Visit note: corded window cleaning robot

The customer sells household robots under its own name and runs its own repair centre. It wants a corded robot that clings to the pane by suction and cleans it unattended, for people who can't reach their outside glass safely. They expect 50,000 a year.

What they need:
- Works on upright, wet panes, framed and frameless, and finds the edge of both.
- On framed panes, leaves no more than 5 mm uncleaned at the frame, corners included.
- No more than 240 mm square and 110 mm high without cords, so that it passes between pane and shutter. No more than 1.5 kg dry.
- Travels at 90 mm/s or more, also straight up.
- Wets the glass itself from at least 80 ml on board, and doesn't drip on people below when it stops.
- Runs from the customer's present 24 V, 4 A adapter, with a rated input of 72 W. Power lead and safety rope are 4 m long.
- If the mains fail, it stops, gives a warning and stays on the glass for at least 15 minutes.
- The safety rope and its hold in the robot are rated 150 kgf (1,470 N).
- It is put on and taken off with one hand: at least 28 mm of finger room.
- The owner changes the cleaning cloth without tools. The repair centre opens the robot with an ordinary screwdriver.
- It stands outdoors in damp, drips and light rain.

Cost aim: 55 euros ex works, without adapter. They compare us with cheaper robots, so anything that doesn't help grip, safety or cleaning will be questioned.

Our side: the works has moulding, presses, sheet metal, turning and milling, electronics and final assembly. Our usual suppliers cover castings, forgings, extrusions, springs, gears, sintered and rubber parts, foam, textiles, motors and cells.

The designer's answer:

**What holds it on the glass**

At the mass limit, with water and about 0.1 kg of hanging cord, the robot weighs 1.7 kg, or 17 N. It must carry that on wet glass and drag its own cloth along. I take a wet friction of 0.6 for both cloth and drive, to be tested. The normal suction is set at 3 kPa, with 6 kPa in reserve for slippery panes.

**Square, because of the corners**

Two spinning round cloths could clean and drive at once. Within 240 mm each would be 120 mm across and leave (√2 − 1) × 60 = 25 mm in a corner, against the 5 mm allowed. A square pad of 215 x 214 mm with 7 mm corners leaves 2.9 mm. It stands out past its carrier and the body, so it meets the frame first. Two toothed belts inside the pad's window drive and steer by their speed difference.

**Sharing the suction between belts and pad**

The pad is both wiper and leaky seal. Its window sees the full suction and the pad about half, so at 3 kPa the glass carries (0.0192 + 0.0134 m²) × 3,000 = 98 N. Only the belts' share gives drive.

The pad therefore rides on a floating carrier, with a foam seal between carrier and chassis. The seal's place sets the split:

- At the window's edge, the belts would get about 57 − 17 = 40 N and grip with 24 N, while the pad drags with 35 N. The robot would stand still.
- Near the pad's outer edge, 200 mm square, the body would take 120 − 17 = 103 N. That is more than the glass carries, so the pad would lift.
- Behind the middle of the pad, the seal's centre line encloses 0.030 m². The belts get 90 − 17 = 73 N and the pad 25 N.

The 17 N is what the foam (about 12 N with the carrier out) and four springs (5 N) push back. On the glass the carrier is up to 2 mm in, so the foam pushes harder; that has to be measured. With 17 N the grip is 0.6 × 73 = 44 N, against 17 N of weight and 15 N of drag. At 3 kPa the robot climbs down to a friction of about 0.35, and at 6 kPa to about 0.13.

The carrier floats 3.5 mm on four posts. The pad stands 2 mm proud of the belts, which leaves 1.5 mm for unevenness.

**A drive that stays put without power**

Climbing asks (17 + 15) / 2 × 0.0175 m = 0.28 N m of each drive wheel. The 22-tooth wheel moves its belt 110 mm a turn, so the speed needs about 50 rpm.

A spur gearbox can be driven backwards and would want a brake. A worm avoids that while its friction stays above about 0.08, but one worm stage of 126:1 at module 0.6 needs a wheel 76 mm across, taller than the body. So a 28-tooth worm wheel is followed by a planetary stage of 1 + 42/12 = 4.5, again 126:1 in all. With an estimated 42 % efficiency, 5.7 mN m at the motor gives 0.30 N m at 54 rpm, and the current limit allows 0.8 N m.

The cost aim settles the rest. The motors are brushed, the ring gear is moulded into the module's shell, and both modules are the same, one turned half round. The shells are PA6-GF30, which keeps the gear centres stiff when warm. Wheels are acetal and planets nylon. The planet carrier is metal injection moulded in stainless steel, and only its journal is ground. Two bronze bushes, 8 x 12 x 8, carry the output on both sides of the belt's middle. A small ball bearing beyond the worm takes its thrust.

**Six kilopascals between two gearboxes**

At 36,000 rpm a 50 mm impeller has a rim speed of 94 m/s. With a pressure number of 0.57 that gives 1.2 × 94² × 0.57 = 6 kPa, and 25,000 rpm gives about 3 kPa. An 80 mm impeller would run slower, but the gear cases start about 34 mm from the fan's axis.

Impeller and shroud are PBT-GF30, welded together and balanced as a built fan. The air leaves by a chimney to the roof. Only the vents above it are open, so little rain can reach the electronics that way.

**Water ahead of the pad**

A diaphragm pump feeds three brass swirl nozzles at the edge away from the cords. The tank holds about 100 ml. A check valve opens at 0.3 bar; the head across the robot is only about 0.02 bar, so it shuts when the pump stops.

**Mains failure and the rope**

The 14.8 V, 0.6 Ah pack holds 8.9 Wh. Holding 3 kPa takes an estimated 18 W, or 6 Wh in 20 minutes; the rest covers converter, board and what the tracks need against creep. The tracks stop and a buzzer sounds.

The rope's knot pulls a forked stainless angle against a thickened wall. At 1,470 N the leg bears on about 50 mm², or 29 MPa, roughly half the yield of PC-ABS. The screw only keeps the angle in place.

**Edges without corner probes**

Four probes would add parts, leads and leaks. Instead, a drop in suction marks a frameless edge and a rise in motor current marks a frame. Both sensors sit on the main board. For frameless panes that is too little, as the check below shows.

**How the pieces are made**

At 50,000 a year, moulds pay. Chassis, shell and handle are PC-ABS with 2 to 2.5 mm walls and draft. Tank and spray bar are two-piece mouldings, welded shut. The pad and all flat foam seals are die-cut, so they need only cheap tools. Motors, pump, pack, bearings, bushes, pins, plugs and screws are bought.

**Leads, assembly and repair**

The power lead's relief sits in a square hole, so it can't twist. All leads end in plugs, and the button lead has a loop so that the body can be opened. No cable crosses a moving joint.

The main groups go into the chassis from above: track modules, fan, tank, spray bar, pump, board, battery. The rope is threaded in through the wall and knotted. The top shell closes the body, and seal, springs, carrier and pad follow from below. For repair, the pad peels off its hook tape. Four screws behind it, reached through holes in the carrier, free the top.

**Check against the brief**

- Upright wet glass: to be tested. By calculation it climbs at 3 kPa and a friction of 0.6, as long as foam and springs together push back with less than about 27 N.
- Finding edges: to be tested at frames, missed on frameless panes. At a frameless edge, part of the 44 mm pad strip overhangs before the suction falls. That is the price of leaving out probes. Once the strip has run out, the robot drops towards people below, so each corner must get an edge probe before release, at the cost of parts, leads and some leakage. The model that follows has none. Still to be worked out are a probe that tells wet glass from air, its way through the pad and the floating carrier without a cable across that joint, and its leads and sockets on the main board.
- 5 mm at the frame: met on three sides, 2.9 mm in the corners. The cord side misses it where the frame is deeper than about 18 mm, because rope and lead then meet it first. The control therefore turns the robot there and brings another side to the frame, which takes time. Half the pad's diagonal is 149 mm, against 107 mm from its centre to that side, so the robot first moves off until the pad is 42 mm from the frame. The two pad corners away from the cords fit all four corners of the pane. On such deep frames this is to be tested, above all the turn beside a second frame.
- Size: met, 215 x 214 mm against 240, and 98 mm high against 110.
- Mass: met on an estimate of 1.3 kg, against 1.5.
- Speed: to be tested. By calculation it is 99 mm/s at 0.30 N m, against the 0.28 N m that climbing asks. That margin is thin, and it rests on the gear efficiency and on how hard the foam pushes the pad.
- Water: met, about 100 ml against 80. Dripping: to be tested. The 2.4 ml in the bar beyond the valve can run out when the robot stops sideways, so a narrower channel or a valve at each nozzle must be worked out.
- Supply: not shown. Fan 50 W, tracks 13 W, pump 3 W and charger 5 W make 71 W, plus about 1 W for the boards, which uses up the 72 W on estimates. The charger must therefore pause while the fan runs at full power, and the input be measured. All peaks together take 3.85 A of the 4 A, which is little reserve.
- Lead and rope: met, 4 m each.
- 15 minutes on battery: to be tested. By calculation the pack lasts 20 minutes, on an estimated fan power. The worm's lead angle of 4.9° locks only while friction stays above about 0.08, which grease may undercut; the pad's drag then has to help hold the robot. Its 15 N can't carry 17 N alone, so the control watches the motors' encoders and drives against any creep, on current from the pack. If the tracks work a quarter of the time at 13 W, they take 1.1 Wh in 20 minutes, out of the 2.9 Wh that the fan leaves. Below a friction of 17 / 98 = 0.17 the robot slides at 3 kPa, and 6 kPa at 50 W would empty the pack in 11 minutes; such panes need a larger pack.
- Rope hold, 1,470 N: to be tested. The bearing pressure is about half the wall's yield, but how the wall bends needs a pull test.
- Finger room: met, 32 mm against 28. Use with one hand isn't shown: the thumb has to reach the button, 68 mm from the handle's middle, or the button must move closer.
- Cloth without tools, and an ordinary screwdriver: met, by hook tape and four cross-recessed screws.
- Damp and light rain: to be tested. The boards must be varnished, except on sockets, switch and sensors, which isn't in the model yet. Drains in the deck let water out, but the rope's hole, on the upper side, still needs a seal.
- Cost: not costed. Quotes have to be set against the 55 euros before release. Brushed motors, moulded gears and equal track modules serve it; the edge probes add to it.

design.py (build123d, millimetres) builds the pieces and their assembly, and ends with product, the parts list, where each made piece names the folder of its shop programs. Its other words: bodies: what moves as one, the first standing still; joins: how the copies of a body hold; joints: a tree, each at 0 in the pose drawn; holds_by: the pair that keeps a setting, or hand, or load; loose: taken away before the rest moves; stops: copies that meet at the end of a range; couples: gears, screws, belts and cables; springs: their two ends; cables: drawn only; order: each copy with the way it comes from, and how far; show: about six seconds of the product at work; stands: false if it is held, hung or bolted down; mounted: what a wall, door or bench holds; bends: pressed aside as the other moves; in_place: wound, tied or threaded where it sits; yearly: how many are made in a year; spec: the ratings, loads, sizes and flows of such a product; drives: what moves each axis. Part 1 of 3:

FILE: design.py
"""Square window cleaning robot: two tracks, a suction fan, a floating microfibre pad and three spray nozzles.

The robot's own frame has its origin at the intake's centre on the glass: X to the right, Y along the tracks away from
the cords, Z from the glass into the body. A track module has x along the track, y away from the glass, z inboard.
"""
from functools import cache
from math import acos, atan, cos, degrees, pi, radians, sin, sqrt, tan

from build123d import *


# ---------------------------------------------------------------- mouldings and screws
WALL, THIN_WALL, RIB = 2.0, 1.6, 1.4
DRAFT, SLIM = 1.0, 0.6  # degrees on walls, and on ribs, bosses and bores
LEAD_IN, INSIDE_R = 0.3, 0.8
SCREW_D, SCREW_L, SCREW_HEAD, PILOT, CLEAR, BOSS = 2.9, 9.5, 5.5, 2.3, 3.3, 6.0  # thread-forming 2.9 x 9.5
SMALL_D, SMALL_L, SMALL_HEAD, SMALL_PILOT, SMALL_CLEAR, SMALL_BOSS = 2.2, 6.5, 4.2, 1.7, 2.6, 4.8  # 2.2 x 6.5
WASHER_D, WASHER_BORE, WASHER_T = 9.0, 3.2, 0.8  # ISO 7093 M3
DIRECTOR_W, DIRECTOR_H, DIRECTOR_SLOPE = 0.7, 0.5, 30.0  # energy director of the ultrasonic welds

# ---------------------------------------------------------------- pad and carrier
PAD_W, PAD_H, PAD_R = 215.0, 214.0, 7.0
PAD_WINDOW = (152.6, 125.6, 4.0)
PAD_T, PAD_PROUD, FLOAT = 4.0, 2.0, 3.5  # thickness, how far it stands out past the tracks, travel
TAPE, TAPE_AT, TAPE_T = (110.0, 8.0, 2.0), 99.0, 1.0  # four strips, sunk in the carrier's face
CARRIER_W, CARRIER_R, CARRIER_GAP, CARRIER_LIP_Z = 212.0, 9.0, 0.7, 9.0
CARRIER_Z = PAD_T - PAD_PROUD
CARRIER_RIBS_X, CARRIER_RIBS_Y = (-36.0, 0.0, 36.0), (-40.0, 0.0, 40.0)
LUG_D = 8.0  # half-round lugs of the carrier in the plate's notches
SEAL_WINDOW, SEAL_W, SEAL_T = (174.0, 164.0, 22.0), 6.0, 12.0  # very soft EPDM foam, 3 kPa, behind the middle of the pad, so that the suction loads the tracks
ACCESS_D = 7.0  # holes in the carrier, through which the shell screws are reached
POST_AT, POST_D, POST_Z, CUP_D, CUP_BORE, POST_HOLE = 88.0, 6.2, 10.0, 13.0, 10.0, 7.0
TOWER_BORE, TOWER_Z = 14.4, 24.0  # spring pocket in the chassis
SPRING_D, SPRING_WIRE, SPRING_COILS, SPRING_FREE = 8.4, 0.5, 5, 16.0
SPRING_L = TOWER_Z - POST_Z - WALL

# ---------------------------------------------------------------- underside plate
PLATE_W, PLATE_H, PLATE_R, PLATE_Z = 152.0, 125.0, 9.0, 4.0
RIM_W, RIM_H, RIM_SLOPE, RIM_R, RIM_BLEND = 1.6, 0.8, 70.0, 0.7, 3.0
NOTCH_X, NOTCH_D, NOTCH_WALL = 77.3, 9.2, 1.3
TRACK_X, SLOT_W, SLOT_L, SLOT_R = 58.5, 22.0, 105.5, 1.0
INTAKE_D, INTAKE_FACE_D, INTAKE_H = 55.2, 51.6, 1.5
GRILLE_HOLE, GRILLE_R, GRILLE_PITCH, GRILLE_COUNTS = 2.6, 3.2, 3.9, (5, 11, 17, 23, 29, 35)
STAIN_AT, STAIN_D = (-36.0, -25.0), 7.7
WINDOW_T, WINDOW_SINK, EYE_PITCH, EYE_HOLE, BAFFLE_Z = 0.75, 0.9, 2.7, 1.8, 9.1  # the stain sensor's emitter and detector each look through a hole of their own
LAMP_AT, LAMP_SINK_D, LAMP_D, LAMP_SINK = (5.8, -51.3), 6.8, 4.6, 1.5
TAP_AT, TAP_D = (-16.5, -51.3), 1.1
TAP_TOWER, TAP_RING_D, TAP_RING_BORE, TAP_RING_T = 11.0, 12.0, 6.5, 3.0  # leads the suction to the pressure sensor under the main board
FLAP_AT, FLAP_W, FLAP_H, FLAP_R, FLAP_TIP_R = (26.5, 52.0), 29.0, 15.6, 3.7, 2.3
FLAP_GAP, FLAP_BEVEL, FLAP_PROUD = 0.4, 0.5, 0.2
SCOOP_X, SCOOP_D, SCOOP_FLOOR_D = 38.2, 12.6, 8.0
THUMB_X, THUMB_D, THUMB_H = 14.0, 12.0, 0.9  # half dome at the flap's free end, from its middle
FILLER_AT, TETHER_AT, TETHER_D = (32.0, FLAP_AT[1]), (16.5, FLAP_AT[1]), 3.0
FLOOR_Z = PLATE_Z + WALL

# ---------------------------------------------------------------- body
BODY_W, BODY_R, DECK_Z, SEAM_Z, TOP_Z, SHOULDER_R = 211.0, 12.0, 13.0, 27.0, 52.5, 9.0
PANEL_T = 2.5  # deck and roof
DECK_TOP = DECK_Z + PANEL_T
LIP_W, LIP_H, LIP_PLAY = 0.9, 1.5, 0.1  # step joint
CROWN_W, CROWN_R, CROWN_H, CROWN_SLOPE = 176.0, 22.0, 2.0, 60.0  # raised middle of the top
CROWN_Z = TOP_Z + CROWN_H
CEILING_Z = CROWN_Z - PANEL_T
DECK_RIBS_X, DECK_RIBS_Y, DECK_RIB_H, WALL_RIBS_X, WALL_RIB_L = (-30.0, 0.0), (42.0, 74.0), 7.0, (-48.0, 66.0), 6.0
HANDLE_RIB_Y, HANDLE_RIB_H, SPOT_FACE = 14.0, 4.0, 0.5  # ribs under the roof
COLUMN_AT, COLUMN_BORE, COLUMN_Z = (96.5, 66.0), 6.4, 34.0  # screw columns between chassis and top shell
VENT_W, VENT_L, VENT_PITCH, VENT_COUNT, VENT_Y, VENT_BLIND = 2.4, 10.0, 4.0, 13, 26.5, 0.8  # open only over the chimney, so that no rain gets in
DRAIN_AT, DRAIN_D = 97.2, 5.0  # behind the carrier, outside its seal: water out, cooling air in
HANDLE_FOOT, HANDLE_TOP, HANDLE_H, HANDLE_BEND, HANDLE_W, HANDLE_EDGE, HANDLE_DRAFT = 83.0, 56.0, 41.5, 32.0, 30.0, 5.0, 4.0
ARCH_FOOT, ARCH_TOP, ARCH_H, ARCH_BEND = 57.0, 44.0, 32.0, 16.0  # room for the fingers
HANDLE_SCREW_AT, LINER_FOOT, LINER_T, LINER_PLAY = (68.0, 5.5), 73.0, 2.8, 0.15
BUTTON_AT, BUTTON_D, BUTTON_FLANGE, BUTTON_STEM, STEM_T, BUTTON_TRAVEL = (0.0, -68.0), 13.0, 19.0, 3.4, 1.2, 0.25  # flush with the top
BUTTON_GAP, BUTTON_RING_T = 1.8, 2.0  # the button rests on its switch, under a ring of 3 kPa foam that takes up the tolerances
LENS_AT, LENS_D, LENS_FLANGE, FLANGE_T = (0.0, -55.0), 3.0, 6.0, 1.2
CORD_D, CORD_LEAN, LEAD_X, LEAD_END_Y, ROPE_X, ROPE_END_Y = 3.6, 0.04, -61.8, -131.0, -70.4, -128.0
RELIEF_HOLE, RELIEF_R, RELIEF_D, RELIEF_HEAD_T, RELIEF_TAIL = 5.2, 0.6, 7.6, 1.2, (6.2, 8.6, 3.5)  # the hole is square, so that the lead can't twist
ROPE_Z, ROPE_HOLE, ROPE_BEVEL, KNOT_D, KNOT_L = 19.6, 4.2, 0.8, 8.0, 11.0  # the rope pulls close over the deck
ANCHOR_W, ANCHOR_T, ANCHOR_L, ANCHOR_H, ANCHOR_R, ANCHOR_HOLE, ANCHOR_SLOT = 10.2, 2.0, 25.0, 11.0, 1.0, 20.5, 4.0
ANCHOR_Y, ANCHOR_Z, ANCHOR_ROOM, STAY_T = -101.5, 25.0, 10.8, 3.2  # thickened wall between two stays

# ---------------------------------------------------------------- track module
WHEEL_X, BELT_R, BELT_W, BELT_EDGE = 32.5, 20.0, 18.0, 1.0
BELT_PITCH, WHEEL_TEETH, WHEEL_R = 5.0, 22, 17.1  # T5 tooth
BAND_W, BAND_T = 16.0, 0.8  # tension cords on the pitch line
BELT_X = WHEEL_X - 0.25  # the belt is moulded short and stretched over the wheels, to about 17 N; it is drawn relaxed
BAND_L = 4 * BELT_X + pi * (2 * WHEEL_R + BAND_T)  # the cords set the relaxed length of the belt
BELT_TOOTH, WHEEL_GROOVE = (2.65, 1.8, 1.2), (3.2, 2.0, 1.5)  # width at the land, at the tip, depth
WHEEL_W, WHEEL_FLANGE_D, WHEEL_BORE, COVER_SEAT, COVER_SEAT_L = 18.4, 37.5, 27.6, 28.2, 3.0
HOOK_R, HOOK_T, HOOK_W, HOOK_BARB = 11.9, 1.2, 5.0, 0.55  # three snap hooks on a wheel cover
DRIVE_HUB, DRIVE_HUB_L, SQUARE, SQUARE_END, JOURNAL_END = 11.0, 9.6, 5.6, -2.5, -11.2
IDLER_HUB, IDLER_HUB_L, IDLER_PIN_D, IDLER_PIN_L = 8.4, 12.0, 4.0, 22.0
BUSH_D, BUSH_BORE, BUSH_L, BUSH_Z = 12.0, 8.0, 8.0, 5.0  # sintered bush 8 x 12 x 8
JOURNAL_D = BUSH_BORE - 0.08
HOOD_X, HOOD_TOP, HOOD_BOTTOM, HOOD_R, OUTER_WALL = 54.0, 21.5, -12.7, 2.0, 1.7
HOOD_Z = SLOT_W / 2
GEAR_FLOOR = HOOD_Z + WALL
HOOD_CORNER_SCREW, HOOD_MIDDLE_SCREW, HOOD_WEB = (52.2, 19.7), 6.5, 1.5
HOOD_LUG_X, HOOD_LUG_Y, HOOD_LUG_T, HOOD_LUG_HOLE, GUSSET_Y = 71.0, 3.0, 2.5, (66.5, 6.5), 16.0
TIE_X, TIE_Y, TIE_Z, TIE_W, EDGE_RIB_X, EDGE_RIB_H = -4.0, -6.5, 17.5, 9.0, (-40.0, 17.5), 7.0  # lug and rib that hold the plate up against the suction
GASKET_W, GASKET_T, GASKET_NOTCH = 3.0, 2.0, (9.0, 4.0, 1.3)  # self-adhesive, squeezed to 1.3; it clears the wall of the plate's notch
MODULE, SUN_TEETH, PLANET_TEETH, RING_TEETH, BACKLASH = 0.5, 12, 15, 42, 0.08
WORM_MODULE, WORM_WHEEL_TEETH, WORM_D, PRESSURE_ANGLE, WORM_BACKLASH = 0.6, 28, 7.0, 20.0, 0.08
WORM_L, WORM_NECK_D, WORM_NECK_L, WORM_HUB_L, WORM_BORE, WORM_CHAMFER = 9.0, 5.0, 2.9, 4.0, 2.0, 0.2
SET_SCREW_D, SET_SCREW_L, SHAFT_FLAT, FLAT_L = 2.0, 3.0, 0.7, 4.0  # ISO 4026 M2 x 3, on the flat of the motor's shaft
SET_SCREW_Z = -WORM_L / 2 - WORM_NECK_L - WORM_HUB_L / 2
ORBIT = MODULE * (SUN_TEETH + PLANET_TEETH) / 2
WORM_Y = (WORM_MODULE * WORM_WHEEL_TEETH + WORM_D) / 2
WORM_LEAD, LEAD_ANGLE = pi * WORM_MODULE, degrees(atan(WORM_MODULE / WORM_D))
END_PLAY, DISC_D, DISC_T, PLANET_W, PLANET_PIN, SPACER_T, WORM_WHEEL_W = 0.2, 19.0, 2.0, 4.6, 3.0, 1.0, 6.0
PLANET_Z = GEAR_FLOOR + DISC_T + 2 * END_PLAY
RING_TOP = PLANET_Z + PLANET_W + 2 * END_PLAY
GEAR_SPLIT, RING_D, CHAMBER_D, GEAR_CEILING = 25.0, 25.6, 22.6, 29.6
TUNNEL = (25.0, 44.7, 7.0, 16.8)  # room round the worm
TAIL_X, TAIL_D, TAIL_W, TAIL_RACE, TAIL_SHOULDER = 24.0, 6.0, 2.5, 4.7, 5.0  # ball bearing MR62 beyond the worm, which takes its thrust both ways
GEAR_PIN_D, GEAR_PIN_L, GEAR_PIN_Z, CARRIER_BORE = 2.0, 45.0, -14.0, 2.8
MOTOR_X, MOTOR_D, MOTOR_FLATS, MOTOR_L, MOTOR_BOSS, MOTOR_SHAFT, MOTOR_SHAFT_L = 46.5, 24.2, 18.3, 30.8, 8.0, 2.0, 25.5  # size 280, ordered with a long shaft with a short flat
MOTOR_TAIL_D, CRADLE_X, ENCODER_Z, ENCODER_T, MAGNET_D, MAGNET_T = 16.0, (52.0, 68.0), 34.5, 1.2, 11.0, 2.0
MOTOR_VENTS_X, MOTOR_VENT_L = (56.0, 60.0, 64.0, 73.0), 16.0
COVER_SCREWS = ((28.0, 21.2, 90), (53.0, -4.8, -90), (71.0, 28.6, 90))  # place, and the way that its lug points

# ---------------------------------------------------------------- fan
FAN_GASKET_D, FAN_GASKET_BORE, FAN_GASKET_T = 56.0, 50.0, 3.0  # squeezed to 2
VOLUTE_Z, VOLUTE_TOP, VOLUTE_R, VOLUTE_STEP, OUTLET_X, OUTLET_Y = 8.0, 25.0, 26.7, 1.7, 22.0, -20.0
INLET_D, INLET_WALL, INLET_Z, FUNNEL_D, FUNNEL_Z = 20.0, 1.2, 15.5, 49.0, 12.0
FAN_SCREWS = ((34.5, 30), (38.0, 170), (38.0, 255))  # radius and angle
CHIMNEY_X, PLENUM_X, CHIMNEY_Z = 8.0, -3.0, 50.0
EXHAUST_GASKET_W, EXHAUST_GASKET_T = 4.0, 3.0  # squeezed to 2
IMPELLER_D, EYE_D, SHROUD_Z, SHROUD_T, COLLAR_Z, BLADE_H, BACK_T = 50.0, 23.6, 15.4, 1.6, 14.0, 5.5, 1.5
BALANCE_D, BALANCE_W, BALANCE_H = 48.4, 1.6, 1.0  # rim on the shroud, which is milled down in spots to balance the fan
BLADES, BLADE_T, BLADE_LINE, BLADE_SEAT = 9, 1.0, ((13.0, 0), (18.5, -30), (24.2, -57)), 0.7
FAN_HUB, FAN_HUB_Z, FAN_SHAFT, FAN_KNURL, ANVIL_HOLE = 8.0, 18.5, 3.0, 3.1, 5.0  # the crests of the straight knurl cut into the hub
BELL_D, BELL_Z, BELL_H, STATOR_D, STATOR_H, FAN_MOTOR_Z, FAN_FLANGE_T = 28.0, 26.5, 11.5, 22.0, 8.0, 41.0, 1.0
FAN_SEAT_D, FAN_MOTOR_SCREW_R, COOLING_W, COOLING_Z = 30.4, 18.4, 8.0, 30.0

# ---------------------------------------------------------------- water
TANK_AT, TANK_W, TANK_L, TANK_R, TANK_Z, TANK_H, TANK_WALL = (12.5, 62.6), 63.0, 60.4, 5.0, 16.0, 33.5, 1.5  # 102 ml
TANK_EARS, TANK_EAR_H, TANK_EAR_BORE = ((49.0, 83.0), (-24.0, 87.0), (35.0, 27.4)), 4.5, 5.2  # cups over the chassis' bosses
SPIGOT_D, SPIGOT_BORE, NECK_D, NECK_RING_D, NECK_RING_T, RING_SQUEEZED = 11.0, 8.4, 16.0, 17.0, 3.0, 2.0
GROMMET_Y, GROMMET_Z, GROMMET_HOLE, GROMMET_BORE, GROMMET_D = 75.5, 34.0, 5.0, 3.0, 8.0  # grommet 5 x 3 x 1.5
TUBE_D, UNION_D, UNION_L, UNION_COLLAR = 4.0, 3.5, 20.0, 6.0  # the connector spreads the grommet, so that it seals
NIPPLE_D, NIPPLE_BORE, NIPPLE_L = 3.2, 1.4, 5.0  # barbed, for 2.5 x 4 polyurethane tube
PICKUP_D, PICKUP_BARB = 3.0, 2.7  # limp silicone tube 2 x 3, 50 long
VALVE_D, VALVE_L, VALVE_SEAT_D = 7.0, 10.0, 6.0  # check valve in the end of the spray bar
BREATHER_D, MEMBRANE_D, MEMBRANE_T, SINKER_D, SINKER_L = 1.5, 7.0, 0.2, 10.0, 12.0
BAR_Y, BAR_L, BAR_W, BAR_TOP, BAR_EAR = 97.9, 116.0, 7.0, 4.0, (53.0, -8.0)
NOZZLE_X, NOZZLE_TILT, SNOUT_D, SNOUT_L, SNOUT_HOLE = (-50.0, 0.0, 50.0), 20.0, 7.2, 6.8, 9.0  # the snouts end flush with the wall, behind the carrier's rim
NOZZLE_D, NOZZLE_L, NOZZLE_BORE, NOZZLE_BORE_L, ORIFICE = 4.5, 4.0, 2.5, 2.5, 0.4
BARB_Z, BARB_W, BARB_DEPTH = 1.5, 1.0, 0.2  # groove that the plastic creeps into
FEED_D, FEED_AT, SWIRL_W, SWIRL_DEPTH = 0.8, (1.05, 1.4), 0.4, 0.3  # two feeds with tangential grooves spin the water into a mist
BAR_Z = SEAM_Z + ((BODY_W - WALL) / 2 - BAR_Y) * tan(radians(NOZZLE_TILT))
BAR_EAR_Z = BAR_W / 2 * sin(radians(NOZZLE_TILT)) + BAR_TOP * cos(radians(NOZZLE_TILT))
PUMP_X, PUMP_Z, PUMP_D, PUMP_L, PUMP_PORT = 88.5, 29.0, 20.0, 42.0, 4.5
SLEEVE_D, SLEEVE_L, SLEEVE_BAND_D, SLEEVE_BAND_L, SADDLE_Y = 24.0, 24.0, 26.4, 12.0, 7.0

# ---------------------------------------------------------------- electrics
BOARD_T = 1.6
MAIN_AT, MAIN_W, MAIN_L, MAIN_Z, MAIN_HOLE = (-12.0, -69.0), 63.0, 54.0, 22.0, (28.0, 23.5)
STAIN_BOARD, STAIN_Z, STAIN_HOLES = (-6.5, 5.5, -16.5, 11.0), 10.7, ((-0.5, 7.8), (-0.5, -13.3))
BUTTON_BOARD, BUTTON_BOARD_Z, BUTTON_HOLES = (-16.0, 16.0, -17.0, 17.0), 42.9, ((-12.5, 0.0), (12.5, 0.0))
SWITCH_W, SWITCH_BODY_H, SWITCH_H = 6.0, 3.5, 5.0
BATTERY_X, BATTERY_W, BATTERY_L, BATTERY_H, BATTERY_PAD_T, BATTERY_RIB_Y = -90.5, 24.0, 50.0, 29.0, 3.0, 10.0
BATTERY_PAD = (16.0, 38.0, 2.0)
XH = (2.5, 4.9, 5.75, 7.0)  # JST XH header: pitch, length beyond the pins, width, height
PH = (2.0, 3.9, 4.5, 6.0)  # JST PH header
VH, VH_WAFER, VH_POST, VH_POST_L = (3.96, 3.9, 8.5, 14.5), 3.2, 1.14, 7.7  # JST VH header
VH_BEHIND, VH_HOLE = 2.5, 1.7  # the holes of its pins, behind the wafer
PLUG_PROUD = 2.0
MAIN_SOCKETS = {"lead": (-22.0, -15.5, 90), "battery": (-27.5, -5.5, 90), "left motor": (-28.0, 9.5, 90), "stain": (-17.5, 23.0, 0),
                "fan": (8.0, 23.0, 0), "right motor": (28.0, -1.0, 90), "pump": (28.0, -14.5, 90), "button": (16.5, -23.5, 0)}
STAIN_SOCKET, BUTTON_SOCKET = (-0.5, -6.8, 0), (0.0, -10.5, 180)


# ================================================================ sketches and features
def corners(x, y):
    return [(x, y), (-x, y), (-x, -y), (x, -y)]


def polar(radius, angle, about=(0, 0)):
    return about[0] + radius * cos(radians(angle)), about[1] + radius * sin(radians(angle))


def shifted(points, by, sign=1):
    return [(x + sign * by[0], y + sign * by[1]) for x, y in points]


def lean(height, draft=DRAFT):
    return abs(height) * tan(radians(draft))


def rounded(width, height, radius=0, at=(0, 0), grow=0):
    with BuildSketch() as sketch:
        with Locations(at):
            if radius:
                RectangleRounded(width + 2 * grow, height + 2 * grow, radius + grow)
            else:
                Rectangle(width + 2 * grow, height + 2 * grow)
    return sketch.sketch


def span(x0, x1, y0, y1, radius=0, grow=0):
    return rounded(abs(x1 - x0), abs(y1 - y0), radius, ((x0 + x1) / 2, (y0 + y1) / 2), grow)


def discs(diameter, *points):
    with BuildSketch() as sketch:
        with Locations(*points):
            Circle(diameter / 2)
    return sketch.sketch


def ear(at, angle, width, reach):
    """A round-ended lug with its centre at a screw; it points along the angle and reaches back into its wall."""
    with BuildSketch() as sketch:
        with Locations(Location(at, angle)):
            Circle(width / 2)
            Rectangle(reach, width, align=(Align.MAX, Align.CENTER))
    return sketch.sketch


def polygon(points, plane=Plane.XY):
    with BuildSketch(plane) as sketch:
        with BuildLine():
            Polyline(*points, close=True)
        make_face()
    return sketch.sketch


def prism(sketch, z0, z1, draft=0, mode=Mode.ADD):
    """Extrudes a sketch from z0 to z1; its walls lean in by the draft on the way."""
    solids = [Solid.extrude(face.moved(Location((0, 0, z0))), (0, 0, z1 - z0)) for face in sketch.faces()]
    if draft:
        neutral = Plane((0, 0, z0), z_dir=(0, 0, z1 - z0))
        solids = [solid.draft([face for face in solid.faces() if abs(face.normal_at().Z) < 0.5], neutral, draft) for solid in solids]
    add(solids, mode=mode)


def turned(profile, *points, mode=Mode.ADD):
    """Revolves a profile of (radius, z) about an upright axis through each point."""
    solid = revolve(polygon(profile, Plane.XZ), Axis.Z, mode=Mode.PRIVATE)
    with Locations(*(points or [(0, 0)])):
        add(solid, mode=mode)


def boss(points, z0, z1, diameter, draft=SLIM, mode=Mode.ADD):
    """A drafted boss, or a cored hole: it has the diameter at z1 and is wider at z0."""
    turned([(0, z0), (diameter / 2 + lean(z1 - z0, draft), z0), (diameter / 2, z1), (0, z1)], *points, mode=mode)


def bore(points, z0, z1, diameter, lead=0):
    """A straight hole from its mouth at z0, with a lead-in chamfer."""
    r = diameter / 2
    mouth = [(r + lead, z0), (r, z0 + (lead if z1 > z0 else -lead))] if lead else [(r, z0)]
    turned([(0, z0), *mouth, (r, z1), (0, z1)], *points, mode=Mode.SUBTRACT)


def pilot_holes(points, z0, z1, diameter):
    """Cored holes for thread-forming screws, from their mouth at z0: a lead-in, and draft about the diameter, which they have two diameters deep."""
    r, inward = diameter / 2 + lean(2 * diameter, SLIM), 1 if z1 > z0 else -1
    turned([(0, z0), (r + LEAD_IN, z0), (r, z0 + inward * LEAD_IN), (r - lean(z1 - z0, SLIM), z1), (0, z1)], *points, mode=Mode.SUBTRACT)


def across(sketch, plane, length, mode=Mode.SUBTRACT):
    """Extrudes a sketch from another plane, along its normal."""
    extrude(plane.location * sketch, length, dir=plane.z_dir, mode=mode)


def energy_director(outline, z, way):
    """A sharp ridge along the middle of a thin wall; outline(grow) is the wall's outer face."""
    prism(outline((DIRECTOR_W - TANK_WALL) / 2) - outline(-(DIRECTOR_W + TANK_WALL) / 2), z, z + way * DIRECTOR_H, DIRECTOR_SLOPE)


def gear_outline(module, teeth, thinning, addendum=0.9, dedendum=1.25):
    """Involute teeth, one on the x axis. Each flank is an arc through three points of the involute."""
    pitch_r, angle = module * teeth / 2, radians(PRESSURE_ANGLE)
    base_r, tip_r, root_r = pitch_r * cos(angle), pitch_r + addendum * module, pitch_r - dedendum * module
    start_r = max(base_r, root_r)

    def half(r):
        roll = acos(base_r / r)
        return degrees((pi * module / 2 - thinning) / (2 * pitch_r) + tan(angle) - angle - tan(roll) + roll)

    flank = [start_r, (start_r + tip_r) / 2, tip_r]
    with BuildSketch() as sketch:
        with BuildLine():
            for k in range(teeth):
                a, step = 360 * k / teeth, 360 / teeth
                for side in (-1, 1):
                    ThreePointArc(*[polar(r, a + side * half(r)) for r in flank])
                    if root_r < start_r:
                        Line(polar(root_r, a + side * half(start_r)), polar(start_r, a + side * half(start_r)))
                ThreePointArc(polar(tip_r, a - half(tip_r)), polar(tip_r, a), polar(tip_r, a + half(tip_r)))
                ThreePointArc(polar(root_r, a + half(start_r)), polar(root_r, a + step / 2), polar(root_r, a + step - half(start_r)))
        make_face()
    return sketch.sketch


POSTS, COLUMNS = corners(POST_AT, POST_AT), corners(*COLUMN_AT)
NOTCHES = [(NOTCH_X, 0), (-NOTCH_X, 0)]
TRACK_SCREWS = [(side * TRACK_X + x, y) for side in (1, -1) for x, y in corners(HOOD_LUG_HOLE[1], HOOD_LUG_HOLE[0])]
FAN_POINTS = [polar(*screw) for screw in FAN_SCREWS]
FAN_MOTOR_POINTS = [polar(FAN_MOTOR_SCREW_R, 90 + 120 * k) for k in range(3)]
MAIN_POINTS = shifted(corners(*MAIN_HOLE), MAIN_AT)
STAIN_POINTS, BUTTON_POINTS = shifted(STAIN_HOLES, STAIN_AT), shifted(BUTTON_HOLES, BUTTON_AT)
BAR_POINTS = [(side * BAR_EAR[0], BAR_Y + BAR_EAR[1]) for side in (1, -1)]
TIE_POINTS = [(side * (TRACK_X - TIE_Z), -side * TIE_X) for side in (1, -1)]
ANCHOR_POINT = (ROPE_X, ANCHOR_Y + ANCHOR_HOLE)
TAPE_PLACES = [Rot(0, 0, 90 * k) * Pos(0, TAPE_AT) for k in range(4)]
HOOD_CORNERS = [(side * HOOD_CORNER_SCREW[0], HOOD_CORNER_SCREW[1]) for side in (1, -1)]
HOOD_MIDDLE = [(0, HOOD_MIDDLE_SCREW), (0, -HOOD_MIDDLE_SCREW)]
COVER_POINTS = [screw[:2] for screw in COVER_SCREWS]
DRIVE, IDLER = [(WHEEL_X, 0)], [(-WHEEL_X, 0)]
PLANET_POINTS = [polar(ORBIT, 120 * k) for k in range(3)]
SEAM_HOLES = [(LEAD_X, -1, RELIEF_HOLE, RELIEF_R), *[(x, 1, SNOUT_HOLE, 0) for x in NOZZLE_X]]  # place, wall, size, and the corners of a square one
STAIN_EYES = shifted([(EYE_PITCH / 2, 0), (-EYE_PITCH / 2, 0)], STAIN_AT)
CHIMNEY = (CHIMNEY_X, OUTLET_X - 1.2, -VOLUTE_R - 3.5 * VOLUTE_STEP + 1.2, OUTLET_Y - 1.2)
PLENUM = (PLENUM_X, *CHIMNEY[1:])


# ================================================================ body
def body_outline(grow=0):
    return rounded(BODY_W, BODY_W, BODY_R, grow=grow)


def plate_outline(grow=0):
    return rounded(PLATE_W, PLATE_H, PLATE_R, grow=grow)


def flap_outline(at=(0, 0), grow=0):
    with BuildSketch() as sketch:
        add(rounded(FLAP_W, FLAP_H, at=at, grow=grow))
        fillet(sketch.vertices().group_by(Axis.X)[0], FLAP_R + grow)
        fillet(sketch.vertices().group_by(Axis.X)[-1], FLAP_TIP_R + grow)
    return sketch.sketch


def seam_holes(length=2 * WALL, mode=Mode.SUBTRACT):
    """Holes for lead and nozzles, half in the chassis and half in the top shell."""
    for x, side, size, corner in SEAM_HOLES:
        across(rounded(size, size, corner) if corner else discs(size, (0, 0)), Plane((x, side * (BODY_W / 2 - WALL - 0.5), SEAM_Z), z_dir=(0, side, 0)), length, mode)


def pump_saddles(z0, z1, mode):
    """Two ribs with a round seat that squeezes the pump's sleeve."""
    with BuildPart() as saddles:
        for y in (SADDLE_Y, -SADDLE_Y):
            prism(span(PUMP_X - SLEEVE_D / 2 - RIB, (BODY_W - WALL) / 2, y - 0.9, y + 0.9), z0, z1, SLIM)
        across(discs(SLEEVE_D - 0.8, (0, 0)), Plane((PUMP_X, -SLEEVE_L, PUMP_Z), z_dir=(0, 1, 0)), 2 * SLEEVE_L)
    add(saddles.part, mode=mode)


@cache
def make_chassis():
    crest_z, face_z, recess_back = PLATE_Z - RIM_H, PLATE_Z - INTAKE_H, FLOOR_Z + WALL
    with BuildPart() as chassis:
        # the plate, with its raised rim, stands out from the deck
        prism(plate_outline(lean(DECK_Z - crest_z)), DECK_Z, crest_z, DRAFT)
        boss(NOTCHES, crest_z, DECK_Z, NOTCH_D - 2 * lean(DECK_Z - crest_z), DRAFT, Mode.SUBTRACT)
        fillet(chassis.edges().group_by(Axis.Z)[0], RIM_R)
        with BuildPart(mode=Mode.SUBTRACT) as dish:
            prism(plate_outline(-RIM_W), crest_z, PLATE_Z, RIM_SLOPE)
            fillet(dish.edges().group_by(Axis.Z)[-1], RIM_BLEND)
            boss(NOTCHES, PLATE_Z, crest_z, NOTCH_D + 2 * RIM_W, RIM_SLOPE, Mode.SUBTRACT)
        # deck, side wall and the lip of the step joint
        with BuildPart() as tray:
            prism(body_outline(), SEAM_Z, DECK_Z, DRAFT)
            fillet(tray.edges().group_by(Axis.Z)[0], WALL)
            prism(body_outline(LIP_W - WALL), SEAM_Z, SEAM_Z + LIP_H)
            prism(body_outline(-WALL), SEAM_Z + LIP_H, SEAM_Z, mode=Mode.SUBTRACT)
            prism(body_outline(-WALL), SEAM_Z, DECK_TOP, DRAFT, Mode.SUBTRACT)
            fillet(tray.edges().filter_by_position(Axis.Z, DECK_TOP - 0.01, DECK_TOP + 0.01), INSIDE_R)
        with BuildPart(mode=Mode.SUBTRACT) as well:
            prism(plate_outline(lean(DECK_TOP - FLOOR_Z) - WALL), DECK_TOP, FLOOR_Z, DRAFT)
            boss(NOTCHES, FLOOR_Z, DECK_TOP, NOTCH_D + 2 * NOTCH_WALL - 2 * lean(DECK_TOP - FLOOR_Z), DRAFT, Mode.SUBTRACT)
            fillet(well.edges().group_by(Axis.Z)[0], INSIDE_R)
        seam_holes()
        prism(Sketch() + [rounded(size + 2, 2 * WALL, at=(x, side * (BODY_W - WALL) / 2)) for x, side, size, _ in SEAM_HOLES], SEAM_Z, SEAM_Z + LIP_H, mode=Mode.SUBTRACT)
        bore(corners(DRAIN_AT, DRAIN_AT), DECK_Z, DECK_TOP + INSIDE_R, DRAIN_D)
        # track slots and intake boss
        prism(rounded(SLOT_W, SLOT_L, SLOT_R, (TRACK_X, 0)) + rounded(SLOT_W, SLOT_L, SLOT_R, (-TRACK_X, 0)), crest_z, FLOOR_Z, mode=Mode.SUBTRACT)
        turned([(0, PLATE_Z), (INTAKE_D / 2, PLATE_Z), (INTAKE_FACE_D / 2, face_z), (0, face_z)])
        turned([(0, FLOOR_Z), (FAN_GASKET_BORE / 2, FLOOR_Z), (FAN_GASKET_BORE / 2 - 0.7, face_z + WALL), (0, face_z + WALL)], mode=Mode.SUBTRACT)
        # stain sensor port with its baffle, status lamp, and pressure tap with its tower
        prism(rounded(EYE_PITCH + EYE_HOLE + 2 * RIB, EYE_HOLE + 2 * RIB, WALL, STAIN_AT), FLOOR_Z, BAFFLE_Z, DRAFT)
        bore([STAIN_AT], PLATE_Z, PLATE_Z + WINDOW_SINK, STAIN_D)
        bore(STAIN_EYES, PLATE_Z, BAFFLE_Z, EYE_HOLE)
        turned([(0, PLATE_Z), (LAMP_SINK_D / 2, PLATE_Z), (LAMP_D / 2, PLATE_Z + LAMP_SINK), (LAMP_D / 2, FLOOR_Z), (0, FLOOR_Z)], LAMP_AT, mode=Mode.SUBTRACT)
        boss([TAP_AT], FLOOR_Z, MAIN_Z - RING_SQUEEZED, TAP_TOWER)
        boss([TAP_AT], MAIN_Z - RING_SQUEEZED, FLOOR_Z, TAP_TOWER - 2 * THIN_WALL, mode=Mode.SUBTRACT)
        bore([TAP_AT], PLATE_Z, FLOOR_Z, TAP_D)
        # recess for the filler plug, with its finger scoop
        prism(span(FLAP_AT[0] - FLAP_W / 2 - WALL, SCOOP_X + SCOOP_FLOOR_D / 2 + WALL, FLAP_AT[1] - FLAP_H / 2 - WALL, PLATE_H / 2 - 1, 1), FLOOR_Z, recess_back)
        prism(flap_outline(FLAP_AT, FLAP_GAP), PLATE_Z, FLOOR_Z, mode=Mode.SUBTRACT)
        prism(flap_outline(FLAP_AT, FLAP_GAP + FLAP_BEVEL), PLATE_Z, PLATE_Z + FLAP_BEVEL + 0.1, 45, Mode.SUBTRACT)
        prism(flap_outline(FLAP_AT, FLAP_GAP + FLAP_BEVEL), crest_z, PLATE_Z, mode=Mode.SUBTRACT)
        turned([(0, PLATE_Z), (SCOOP_D / 2, PLATE_Z), (SCOOP_FLOOR_D / 2, FLOOR_Z), (0, FLOOR_Z)], (SCOOP_X, FLAP_AT[1]), mode=Mode.SUBTRACT)
        bore([FILLER_AT], FLOOR_Z, recess_back, SPIGOT_D + 0.5)
        bore([TETHER_AT], FLOOR_Z, recess_back, TETHER_D)
        # spring pockets, each with a guide post for the pad carrier
        boss(POSTS, DECK_TOP, TOWER_Z + WALL, TOWER_BORE + 2 * WALL, DRAFT)
        boss(POSTS, DECK_Z, TOWER_Z, TOWER_BORE, DRAFT, Mode.SUBTRACT)
        boss(POSTS, TOWER_Z, POST_Z, POST_D)
        pilot_holes(POSTS, POST_Z, POST_Z + SCREW_L, PILOT)
        boss(POSTS, TOWER_Z + WALL, POST_Z + SCREW_L + THIN_WALL, POST_D - 2 * THIN_WALL, DRAFT, Mode.SUBTRACT)
        # hollow columns for the screws of the top shell
        boss(COLUMNS, DECK_TOP, COLUMN_Z, COLUMN_BORE + 2 * THIN_WALL, DRAFT)
        boss(COLUMNS, DECK_Z, COLUMN_Z - WALL, COLUMN_BORE, DRAFT, Mode.SUBTRACT)
        bore(COLUMNS, COLUMN_Z - WALL, COLUMN_Z, CLEAR)
        # seat of the rope anchor: the wall is thickened, and two stays lead the pull to the battery pocket and a track boss
        wall, left, right = (BODY_W - WALL) / 2, ROPE_X - ANCHOR_ROOM / 2, ROPE_X + ANCHOR_ROOM / 2
        prism(span(left - 1, right, -wall, ANCHOR_Y), DECK_TOP, ANCHOR_Z)
        prism(span(left - STAY_T, left, -wall, -BATTERY_L / 2 - 1) + span(TOWER_BORE / 2 + 1 - POST_AT, left, -POST_AT - BOSS / 2, BOSS / 2 - POST_AT), DECK_TOP, ANCHOR_Z, SLIM)
        prism(span(right - 0.2, right + STAY_T - 0.2, -wall, -HOOD_LUG_HOLE[0] - 1), DECK_TOP, DECK_TOP + DECK_RIB_H, SLIM)
        across(discs(ROPE_HOLE, (0, 0)), Plane((ROPE_X, ANCHOR_Y, ROPE_Z), z_dir=(0, -1, 0)), 3 * WALL)
        with Locations(Plane((ROPE_X, -BODY_W / 2, ROPE_Z), z_dir=(0, 1, 0))):
            Cone(ROPE_HOLE / 2 + ROPE_BEVEL, ROPE_HOLE / 2 - ROPE_BEVEL, 2 * ROPE_BEVEL, align=(Align.CENTER, Align.CENTER, Align.MIN), mode=Mode.SUBTRACT)
        # bosses for tracks, fan, anchor, boards, spray bar and tank, cored down to the wall
        over_plate = [p for p in MAIN_POINTS if p[1] > -PLATE_H / 2]
        over_deck = [p for p in MAIN_POINTS if p not in over_plate]
        for points, foot, top, outside, pilot in (
            (TRACK_SCREWS, DECK_TOP, BELT_R + HOOD_LUG_Y, BOSS, PILOT),
            (TIE_POINTS, FLOOR_Z, BELT_R + TIE_Y, BOSS, PILOT),
            (FAN_POINTS, FLOOR_Z, VOLUTE_TOP - THIN_WALL, BOSS, PILOT),
            ([ANCHOR_POINT], DECK_TOP, ANCHOR_Z, BOSS, PILOT),
            (over_plate, FLOOR_Z, MAIN_Z, SMALL_BOSS, SMALL_PILOT),
            (over_deck, DECK_TOP, MAIN_Z, SMALL_BOSS, SMALL_PILOT),
            (STAIN_POINTS, FLOOR_Z, STAIN_Z, SMALL_BOSS, SMALL_PILOT),
            (BAR_POINTS, DECK_TOP, BAR_Z + BAR_EAR_Z - THIN_WALL, SMALL_BOSS, SMALL_PILOT),
            (TANK_EARS[:2], DECK_TOP, TANK_Z + TANK_EAR_H, SMALL_BOSS, SMALL_PILOT),
            (TANK_EARS[2:], FLOOR_Z, TANK_Z + TANK_EAR_H, SMALL_BOSS, SMALL_PILOT),
        ):
            boss(points, foot, top, outside)
            pilot_holes(points, top, max(foot - 0.8, top - 7 * pilot), pilot)
        # ribs that place the track gaskets and stiffen the slots' edges, and ribs that tie the side wall to the deck
        stop_y, stop_x = HOOD_X + WALL + 0.2, TRACK_X - SLOT_W / 2 - GASKET_W - 0.2
        ends = [span(x - BELT_W / 2, x + BELT_W / 2, y, y * (1 + RIB / stop_y)) for x, y in corners(TRACK_X, stop_y)]
        prism(Sketch() + ends, FLOOR_Z, FLOOR_Z + WALL)
        prism(Sketch() + [span(side * stop_x, side * (stop_x - RIB), *[-side * x for x in EDGE_RIB_X]) for side in (1, -1)], FLOOR_Z, FLOOR_Z + EDGE_RIB_H, SLIM)
        ribs = [span(x, x * wall / abs(x), y - RIB / 2, y + RIB / 2) for rib_y in DECK_RIBS_Y for x, y in corners(PLATE_W / 2 + 1, rib_y)]
        ribs += [span(x - RIB / 2, x + RIB / 2, side * (wall - WALL_RIB_L), side * wall) for x in WALL_RIBS_X for side in (1, -1)]
        prism(Sketch() + ribs, DECK_TOP, DECK_TOP + DECK_RIB_H, SLIM)
        prism(Sketch() + [span(x - RIB / 2, x + RIB / 2, -PLATE_H / 2 - 1, -wall) for x in DECK_RIBS_X], DECK_TOP, DECK_TOP + WALL)
        # battery pocket and pump saddles
        pocket = (-BODY_W / 2 + WALL / 2, BATTERY_X + BATTERY_W / 2 + 0.3, -BATTERY_L / 2 - 0.3, BATTERY_L / 2 + 0.3)
        with BuildPart():
            prism(span(pocket[0], pocket[1] + THIN_WALL, pocket[2] - THIN_WALL, pocket[3] + THIN_WALL), DECK_TOP, SEAM_Z - 1, SLIM)
            prism(span(*pocket, grow=lean(SEAM_Z - DECK_TOP, SLIM)), SEAM_Z, DECK_TOP, SLIM, Mode.SUBTRACT)
        pump_saddles(DECK_TOP, SEAM_Z - 1, Mode.ADD)
        # intake holes: six rings, each with a hole toward the cords
        bore([polar(GRILLE_R + ring * GRILLE_PITCH, 360 * k / count - 90) for ring, count in enumerate(GRILLE_COUNTS) for k in range(count)], face_z, face_z + WALL, GRILLE_HOLE)
    return chassis.part


@cache
def make_top_shell():
    ceiling, battery_top = CEILING_Z, DECK_TOP + BATTERY_H
    with BuildPart() as shell:
        prism(body_outline(), SEAM_Z, TOP_Z, DRAFT)
        fillet(shell.edges().group_by(Axis.Z)[-1], SHOULDER_R)
        prism(rounded(CROWN_W, CROWN_W, CROWN_R), TOP_Z, CROWN_Z, CROWN_SLOPE)
        with BuildPart(mode=Mode.SUBTRACT) as room:
            prism(body_outline(-WALL), SEAM_Z, TOP_Z - PANEL_T, DRAFT)
            fillet(room.edges().group_by(Axis.Z)[-1], SHOULDER_R - WALL)
            prism(rounded(CROWN_W, CROWN_W, CROWN_R, grow=-0.6), TOP_Z - PANEL_T, ceiling, CROWN_SLOPE)
            prism(body_outline(LIP_W + LIP_PLAY - WALL), SEAM_Z, SEAM_Z + LIP_H + 2 * LIP_PLAY)
            # what stays standing in the room: screw bosses, pump saddles, ribs on the battery's pad
            boss(COLUMNS, ceiling, COLUMN_Z, BOSS, mode=Mode.SUBTRACT)
            boss(BUTTON_POINTS, ceiling, BUTTON_BOARD_Z + BOARD_T, SMALL_BOSS, mode=Mode.SUBTRACT)
            pump_saddles(ceiling, PUMP_Z + 3, Mode.SUBTRACT)
            for y in (HANDLE_RIB_Y, -HANDLE_RIB_Y):
                prism(rounded(2 * (PUMP_X - SLEEVE_BAND_D / 2), RIB, at=(0, y)), ceiling, ceiling - HANDLE_RIB_H, SLIM, Mode.SUBTRACT)
            for y in (BATTERY_RIB_Y, -BATTERY_RIB_Y):
                prism(span(-(BODY_W - WALL) / 2, BATTERY_X + BATTERY_W / 2, y - RIB / 2, y + RIB / 2), ceiling, battery_top + BATTERY_PAD_T - 1, SLIM, Mode.SUBTRACT)
        pilot_holes(COLUMNS, COLUMN_Z, TOP_Z - PANEL_T, PILOT)
        pilot_holes(BUTTON_POINTS, BUTTON_BOARD_Z + BOARD_T, ceiling, SMALL_PILOT)
        seam_holes()
        bore(corners(*HANDLE_SCREW_AT), ceiling, CROWN_Z, CLEAR)
        bore(corners(*HANDLE_SCREW_AT), ceiling, ceiling + SPOT_FACE, SCREW_HEAD + 1)
        bore([BUTTON_AT], CROWN_Z, ceiling, BUTTON_D + 0.5, 0.5)
        bore([LENS_AT], ceiling, CROWN_Z, LENS_D + 0.1)
        with BuildSketch(mode=Mode.PRIVATE) as vents:
            with GridLocations(VENT_PITCH, 2 * VENT_Y, VENT_COUNT, 2):
                SlotOverall(VENT_L, VENT_W, rotation=90)
        prism(vents.sketch, CROWN_Z, CROWN_Z - VENT_BLIND, mode=Mode.SUBTRACT)
        prism(vents.sketch & span(*PLENUM, grow=VENT_W / 4) - span(-BODY_W, PLENUM_X + VENT_W / 4, -BODY_W, 0), CROWN_Z, ceiling, mode=Mode.SUBTRACT)
    return shell.part


def arch_outline(foot, top, height, bend, grow=0):
    """A flat-topped arch in the XZ plane, standing on z = 0."""
    slope = (foot - top) / height
    side = grow * sqrt(1 + slope**2)
    right = [(foot + side, 0), (top + side - grow * slope, height + grow)]
    with BuildSketch(Plane.XZ) as sketch:
        Polygon(*right, *[(-x, z) for x, z in right[::-1]], align=None)
        fillet(sketch.vertices().group_by(Axis.Y)[-1], bend + grow)
    return sketch.sketch


def finger_room(grow=0):
    return arch_outline(ARCH_FOOT, ARCH_TOP, ARCH_H, ARCH_BEND, grow)


def handle_body(inset):
    with BuildPart() as body:
        extrude(arch_outline(HANDLE_FOOT, HANDLE_TOP, HANDLE_H, HANDLE_BEND, -inset), HANDLE_W, both=True)
        prism(rounded(3 * HANDLE_FOOT, HANDLE_W - 2 * inset), 0, HANDLE_H + 1, HANDLE_DRAFT, Mode.INTERSECT)
        fillet([edge for edge in body.edges() if edge.center().Z > 1 and abs(edge.center().Y) > 1], HANDLE_EDGE - inset)
    return body.part


@cache
def make_handle():
    with BuildPart() as handle:
        add(handle_body(0))
        with BuildPart(mode=Mode.SUBTRACT):
            add(handle_body(WALL))
            boss(corners(*HANDLE_SCREW_AT), HANDLE_H, THIN_WALL, BOSS, mode=Mode.SUBTRACT)
            for x in (-ARCH_TOP / 2, 0, ARCH_TOP / 2):
                prism(rounded(RIB, HANDLE_W, at=(x, 0)), HANDLE_H, ARCH_H + LINER_T, SLIM, Mode.SUBTRACT)
        extrude(finger_room(), HANDLE_W, both=True, mode=Mode.SUBTRACT)
        pilot_holes(corners(*HANDLE_SCREW_AT), THIN_WALL, THIN_WALL + 7 * PILOT, PILOT)
    return handle.part


@cache
def make_handle_liner():
    with BuildPart() as liner:
        extrude(finger_room(LINER_T), HANDLE_W, both=True)
        prism(rounded(2 * LINER_FOOT, HANDLE_W), 0, THIN_WALL)
        extrude(finger_room(), HANDLE_W, both=True, mode=Mode.SUBTRACT)
        prism(rounded(3 * HANDLE_FOOT, HANDLE_W - 2 * (WALL + LINER_PLAY)), 0, HANDLE_H, HANDLE_DRAFT, Mode.INTERSECT)
        bore(corners(*HANDLE_SCREW_AT), 0, THIN_WALL, CLEAR)
    return liner.part


@cache
def make_button():  # origin on its flange
    r, top, stem_end = BUTTON_D / 2, BUTTON_GAP + PANEL_T, BUTTON_BOARD_Z + BOARD_T + SWITCH_H + BUTTON_GAP - CEILING_Z
    with BuildPart() as button:
        turned([(0, -FLANGE_T), (BUTTON_FLANGE / 2, -FLANGE_T), (BUTTON_FLANGE / 2, 0), (r, 0), (r - lean(top), top), (0, top)])
        fillet(button.edges().group_by(Axis.Z)[-1], 0.8)
        with BuildPart(mode=Mode.SUBTRACT) as room:
            boss([(0, 0)], -FLANGE_T, top - THIN_WALL, BUTTON_D - 2 * THIN_WALL, DRAFT)
            fillet(room.edges().group_by(Axis.Z)[-1], INSIDE_R)
        for width, length in ((BUTTON_STEM + 1, STEM_T), (STEM_T, BUTTON_STEM + 1)):
            prism(rounded(width, length), top - THIN_WALL, stem_end, SLIM)
    return button.part


@cache
def make_button_ring():  # drawn at its free thickness
    return die_cut(discs(BUTTON_FLANGE, (0, 0)) - discs(BUTTON_D + 0.5, (0, 0)), BUTTON_RING_T)


def light_guide(diameter, flange, nose, tail):
    """A clear rod with a flange that is bonded to the inside of a wall at z = 0."""
    with BuildPart() as guide:
        turned([(0, 0), (flange / 2, 0), (flange / 2, FLANGE_T), (0, FLANGE_T)])
        boss([(0, 0)], 0, -nose, diameter - 2 * lean(nose, SLIM))
        boss([(0, 0)], FLANGE_T, tail, diameter - 1)
    return guide.part


@cache
def make_lamp_lens():
    return light_guide(LENS_D, LENS_FLANGE, PANEL_T, CEILING_Z - BUTTON_BOARD_Z - BOARD_T - 1.5)


@cache
def make_light_pipe():
    return light_guide(LAMP_D - 0.1, LAMP_D + 3.4, WALL - LAMP_SINK, MAIN_Z - FLOOR_Z - 1.5)


@cache
def make_sensor_window():
    return die_cut(discs(STAIN_D - 2 * LIP_PLAY, (0, 0)), WINDOW_T)


@cache
def make_tap_gasket():  # drawn at its free thickness
    return die_cut(discs(TAP_RING_D, (0, 0)) - discs(TAP_RING_BORE, (0, 0)), TAP_RING_T)

@cache
def make_rope_anchor():  # the forked leg straddles the rope and spreads its pull over the wall; the screw only keeps it there
    t = ANCHOR_T
    with BuildPart() as anchor:
        with BuildSketch(Plane.YZ) as section:
            Polygon((0, 0), (ANCHOR_L, 0), (ANCHOR_L, t), (t, t), (t, ANCHOR_H), (0, ANCHOR_H), align=None)
            fillet(section.vertices().sort_by_distance((t, t, 0))[0], t)
            fillet(section.vertices().sort_by_distance((0, 0, 0))[0], 2 * t)
        extrude(amount=ANCHOR_W / 2, both=True)
        fillet(anchor.edges().filter_by(Axis.Z).group_by(Axis.Y)[-1] + anchor.edges().filter_by(Axis.Y).group_by(Axis.Z)[-1], ANCHOR_R)
        bore([(0, ANCHOR_HOLE)], 0, t, CLEAR)
        across(ear((0, ANCHOR_Z + t - ROPE_Z), -90, ANCHOR_SLOT, ANCHOR_H), Plane.XZ.offset(-t), t)
    return anchor.part


# ================================================================ pad
def die_cut(outline, thickness):
    with BuildPart() as blank:
        extrude(outline, thickness)
    return blank.part


def pad_outline():
    return rounded(PAD_W, PAD_H, PAD_R) - rounded(*PAD_WINDOW)


@cache
def make_pad():
    return die_cut(pad_outline(), PAD_T)


@cache
def make_hook_tape():
    return die_cut(rounded(*TAPE), TAPE_T)


@cache
def make_carrier_seal():  # drawn at its free thickness, 1 into the carrier and 2 into the deck, which squeeze it
    return die_cut(rounded(*SEAL_WINDOW, grow=SEAL_W) - rounded(*SEAL_WINDOW), SEAL_T)


@cache
def make_pad_carrier():
    back, rim_z = CARRIER_Z + WALL, DECK_Z - FLOAT
    seal_x, seal_y = SEAL_WINDOW[0] / 2 + SEAL_W + 1.5, SEAL_WINDOW[1] / 2 + SEAL_W + 1.5
    with BuildPart() as carrier:
        # frame with a bumper rim, and a lip round the plate
        prism(rounded(CARRIER_W, CARRIER_W, CARRIER_R), rim_z, CARRIER_Z, DRAFT)
        fillet(carrier.edges().group_by(Axis.Z)[0], WALL + INSIDE_R / 2)
        prism(rounded(CARRIER_W, CARRIER_W, CARRIER_R, grow=-WALL), rim_z, back, DRAFT, Mode.SUBTRACT)
        fillet(carrier.edges().filter_by_position(Axis.Z, back - 0.01, back + 0.01), INSIDE_R)
        prism(plate_outline(CARRIER_GAP + RIB + 0.1), back, CARRIER_LIP_Z, DRAFT)
        prism(plate_outline(CARRIER_GAP + 0.1), CARRIER_LIP_Z, back, DRAFT, Mode.SUBTRACT)
        prism(plate_outline(CARRIER_GAP + 0.1 - lean(CARRIER_LIP_Z - back)), back, CARRIER_Z, mode=Mode.SUBTRACT)
        # lugs that run in the plate's notches
        turned([(0, CARRIER_Z), (LUG_D / 2 - 0.5, CARRIER_Z), (LUG_D / 2, CARRIER_Z + 0.5), (LUG_D / 2, back), (0, back)], *NOTCHES)
        # recesses for the hook tape, so that the pad lies airtight on the face; access holes
        prism(Sketch() + [place * rounded(*TAPE, grow=THIN_WALL) for place in TAPE_PLACES], back, back + TAPE_T)
        prism(Sketch() + [place * rounded(*TAPE, grow=LEAD_IN) for place in TAPE_PLACES], CARRIER_Z, CARRIER_Z + TAPE_T, mode=Mode.SUBTRACT)
        bore(COLUMNS, CARRIER_Z, back, ACCESS_D)
        # a rib that backs the seal against the outside air, and cross ribs; they are also the inner stop
        with BuildPart():
            prism(rounded(*SEAL_WINDOW, grow=-LEAD_IN), back, rim_z, SLIM)
            prism(rounded(*SEAL_WINDOW, grow=-THIN_WALL), rim_z, back, SLIM, Mode.SUBTRACT)
        edge = (CARRIER_W - WALL) / 2
        ribs = [span(x - RIB / 2, x + RIB / 2, side * seal_y, side * edge) for x in CARRIER_RIBS_X for side in (1, -1)]
        ribs += [span(side * seal_x, side * edge, y - RIB / 2, y + RIB / 2) for y in CARRIER_RIBS_Y for side in (1, -1)]
        prism(Sketch() + ribs, back, rim_z, SLIM)
        # cups that ride on the guide posts
        boss(POSTS, back, POST_Z + WALL, CUP_D, DRAFT)
        boss(POSTS, CARRIER_Z, POST_Z, CUP_BORE, DRAFT, Mode.SUBTRACT)
        bore(POSTS, POST_Z + WALL, POST_Z, POST_HOLE)
    return carrier.part


def tube(outside, inside, length):
    with BuildPart() as part:
        turned([(inside / 2, 0), (outside / 2, 0), (outside / 2, length), (inside / 2, length)])
    return part.part


@cache
def make_carrier_spring():
    return tube(SPRING_D, SPRING_D - 2 * SPRING_WIRE, SPRING_L)


# ================================================================ track module
def hood_outline(grow=0, bottom=HOOD_BOTTOM):
    """The room round the belt; it is open toward the glass."""
    with BuildSketch() as sketch:
        add(span(-HOOD_X - grow, HOOD_X + grow, bottom, HOOD_TOP + grow))
        fillet(sketch.vertices().group_by(Axis.Y)[-1], HOOD_R + grow)
    return sketch.sketch


def hood_lugs(z0, z1):
    for side in (1, -1):
        prism(span(side * (HOOD_X + 1), side * HOOD_LUG_X, HOOD_LUG_Y, HOOD_LUG_Y + HOOD_LUG_T, grow=lean(abs(z0) - HOOD_LUG_HOLE[1], SLIM)), z0, z1, SLIM)


def hood_half(side, wall, screw_boss):
    """Side wall, half of the hood, corner blocks and fixing lugs: what both shells have."""
    root, back, lug_grow = side * HOOD_Z, side * (HOOD_Z + wall), lean(HOOD_Z - HOOD_LUG_HOLE[1], SLIM)
    gussets = [polygon([(s * x, y) for x, y in ((HOOD_X, HOOD_LUG_Y - lug_grow), (HOOD_LUG_X + lug_grow, HOOD_LUG_Y - lug_grow), (HOOD_LUG_X + lug_grow, HOOD_LUG_Y + HOOD_LUG_T + 1), (HOOD_X, GUSSET_Y))][::s]) for s in (1, -1)]
    prism(hood_outline(WALL), root, 0, SLIM)
    with BuildPart() as room:
        prism(hood_outline(lean(HOOD_Z, SLIM), HOOD_BOTTOM - 2), 0, root, SLIM)
        for x, y in HOOD_CORNERS:
            reach = 2 * screw_boss
            prism(rounded(reach, reach, screw_boss / 2, (x + (reach - screw_boss) / 2 * x / abs(x), y + (reach - screw_boss) / 2), lean(HOOD_Z, SLIM)), root, 0, SLIM, Mode.SUBTRACT)
    add(room.part, mode=Mode.SUBTRACT)
    prism(hood_outline(WALL) + gussets, root, back)
    hood_lugs(root, 0)
    across(discs(CLEAR, *[(s * HOOD_LUG_HOLE[0], -side * HOOD_LUG_HOLE[1]) for s in (1, -1)]), Plane((0, HOOD_LUG_Y - 1, 0), (1, 0, 0), (0, 1, 0)), HOOD_LUG_T + 2)
    boss(HOOD_MIDDLE, root, 0, screw_boss)
    boss(DRIVE, root, side * BUSH_Z, BUSH_D + 2 * THIN_WALL)
    boss(IDLER, root, side * (IDLER_HUB_L / 2 + END_PLAY), IDLER_PIN_D + 2 * WALL)
    bore(IDLER, side * (IDLER_HUB_L / 2 + END_PLAY), side * (IDLER_PIN_L / 2 + END_PLAY), IDLER_PIN_D + 0.04, LEAD_IN)


def motor_section(grow=0):
    return discs(MOTOR_D + 2 * grow, (0, 0)) & rounded(2 * MOTOR_D, MOTOR_FLATS + 2 * grow)


def motor_bay(grow=0):
    return span(MOTOR_X - 0.1, MOTOR_X + MOTOR_L + 0.1, WORM_Y - MOTOR_D / 2 - 0.3, WORM_Y + MOTOR_D / 2 + 0.3, grow=grow)


def gear_case():
    return (discs(RING_D, *DRIVE) & hood_outline()) + span(TUNNEL[0] - THIN_WALL, MOTOR_X, TUNNEL[2] - THIN_WALL, TUNNEL[3] + THIN_WALL)


def tail_case(grow=0):
    return span(TAIL_X - TAIL_W - 1, TUNNEL[0] - THIN_WALL, WORM_Y - TAIL_D / 2, WORM_Y + TAIL_D / 2, grow=grow)


def cover_lugs():
    return [ear((x, y), angle, SMALL_BOSS + 0.2, 4) for x, y, angle in COVER_SCREWS]


def motor_plane(x):
    return Plane((x, WORM_Y, GEAR_SPLIT), (0, 1, 0), (1, 0, 0))


def motor_seat(floor):
    """Bay and cradle ribs that hold the motor by its flats, notches for its boss and its end cap, and the groove for the worm's bearing."""
    with BuildPart() as bay:
        prism(motor_bay(), GEAR_SPLIT, floor, SLIM)
        for x in CRADLE_X:
            prism(rounded(THIN_WALL, 2 * MOTOR_D, at=(x, WORM_Y)), floor, GEAR_SPLIT, SLIM, Mode.SUBTRACT)
    add(bay.part, mode=Mode.SUBTRACT)
    across(motor_section(0.02), motor_plane(MOTOR_X + 1), MOTOR_L - 2)
    across(discs(MOTOR_BOSS + 0.06, (0, 0)), motor_plane(TUNNEL[1] - 0.5), 3)
    across(discs(MOTOR_TAIL_D, (0, 0)), motor_plane(MOTOR_X + MOTOR_L - 1), 4)
    across(discs(TAIL_D + 0.04, (0, 0)), motor_plane(TAIL_X + 0.05), -TAIL_W - 0.1)
    across(discs(TAIL_SHOULDER, (0, 0)), motor_plane(TAIL_X - TAIL_W - 1), TAIL_W + 3)
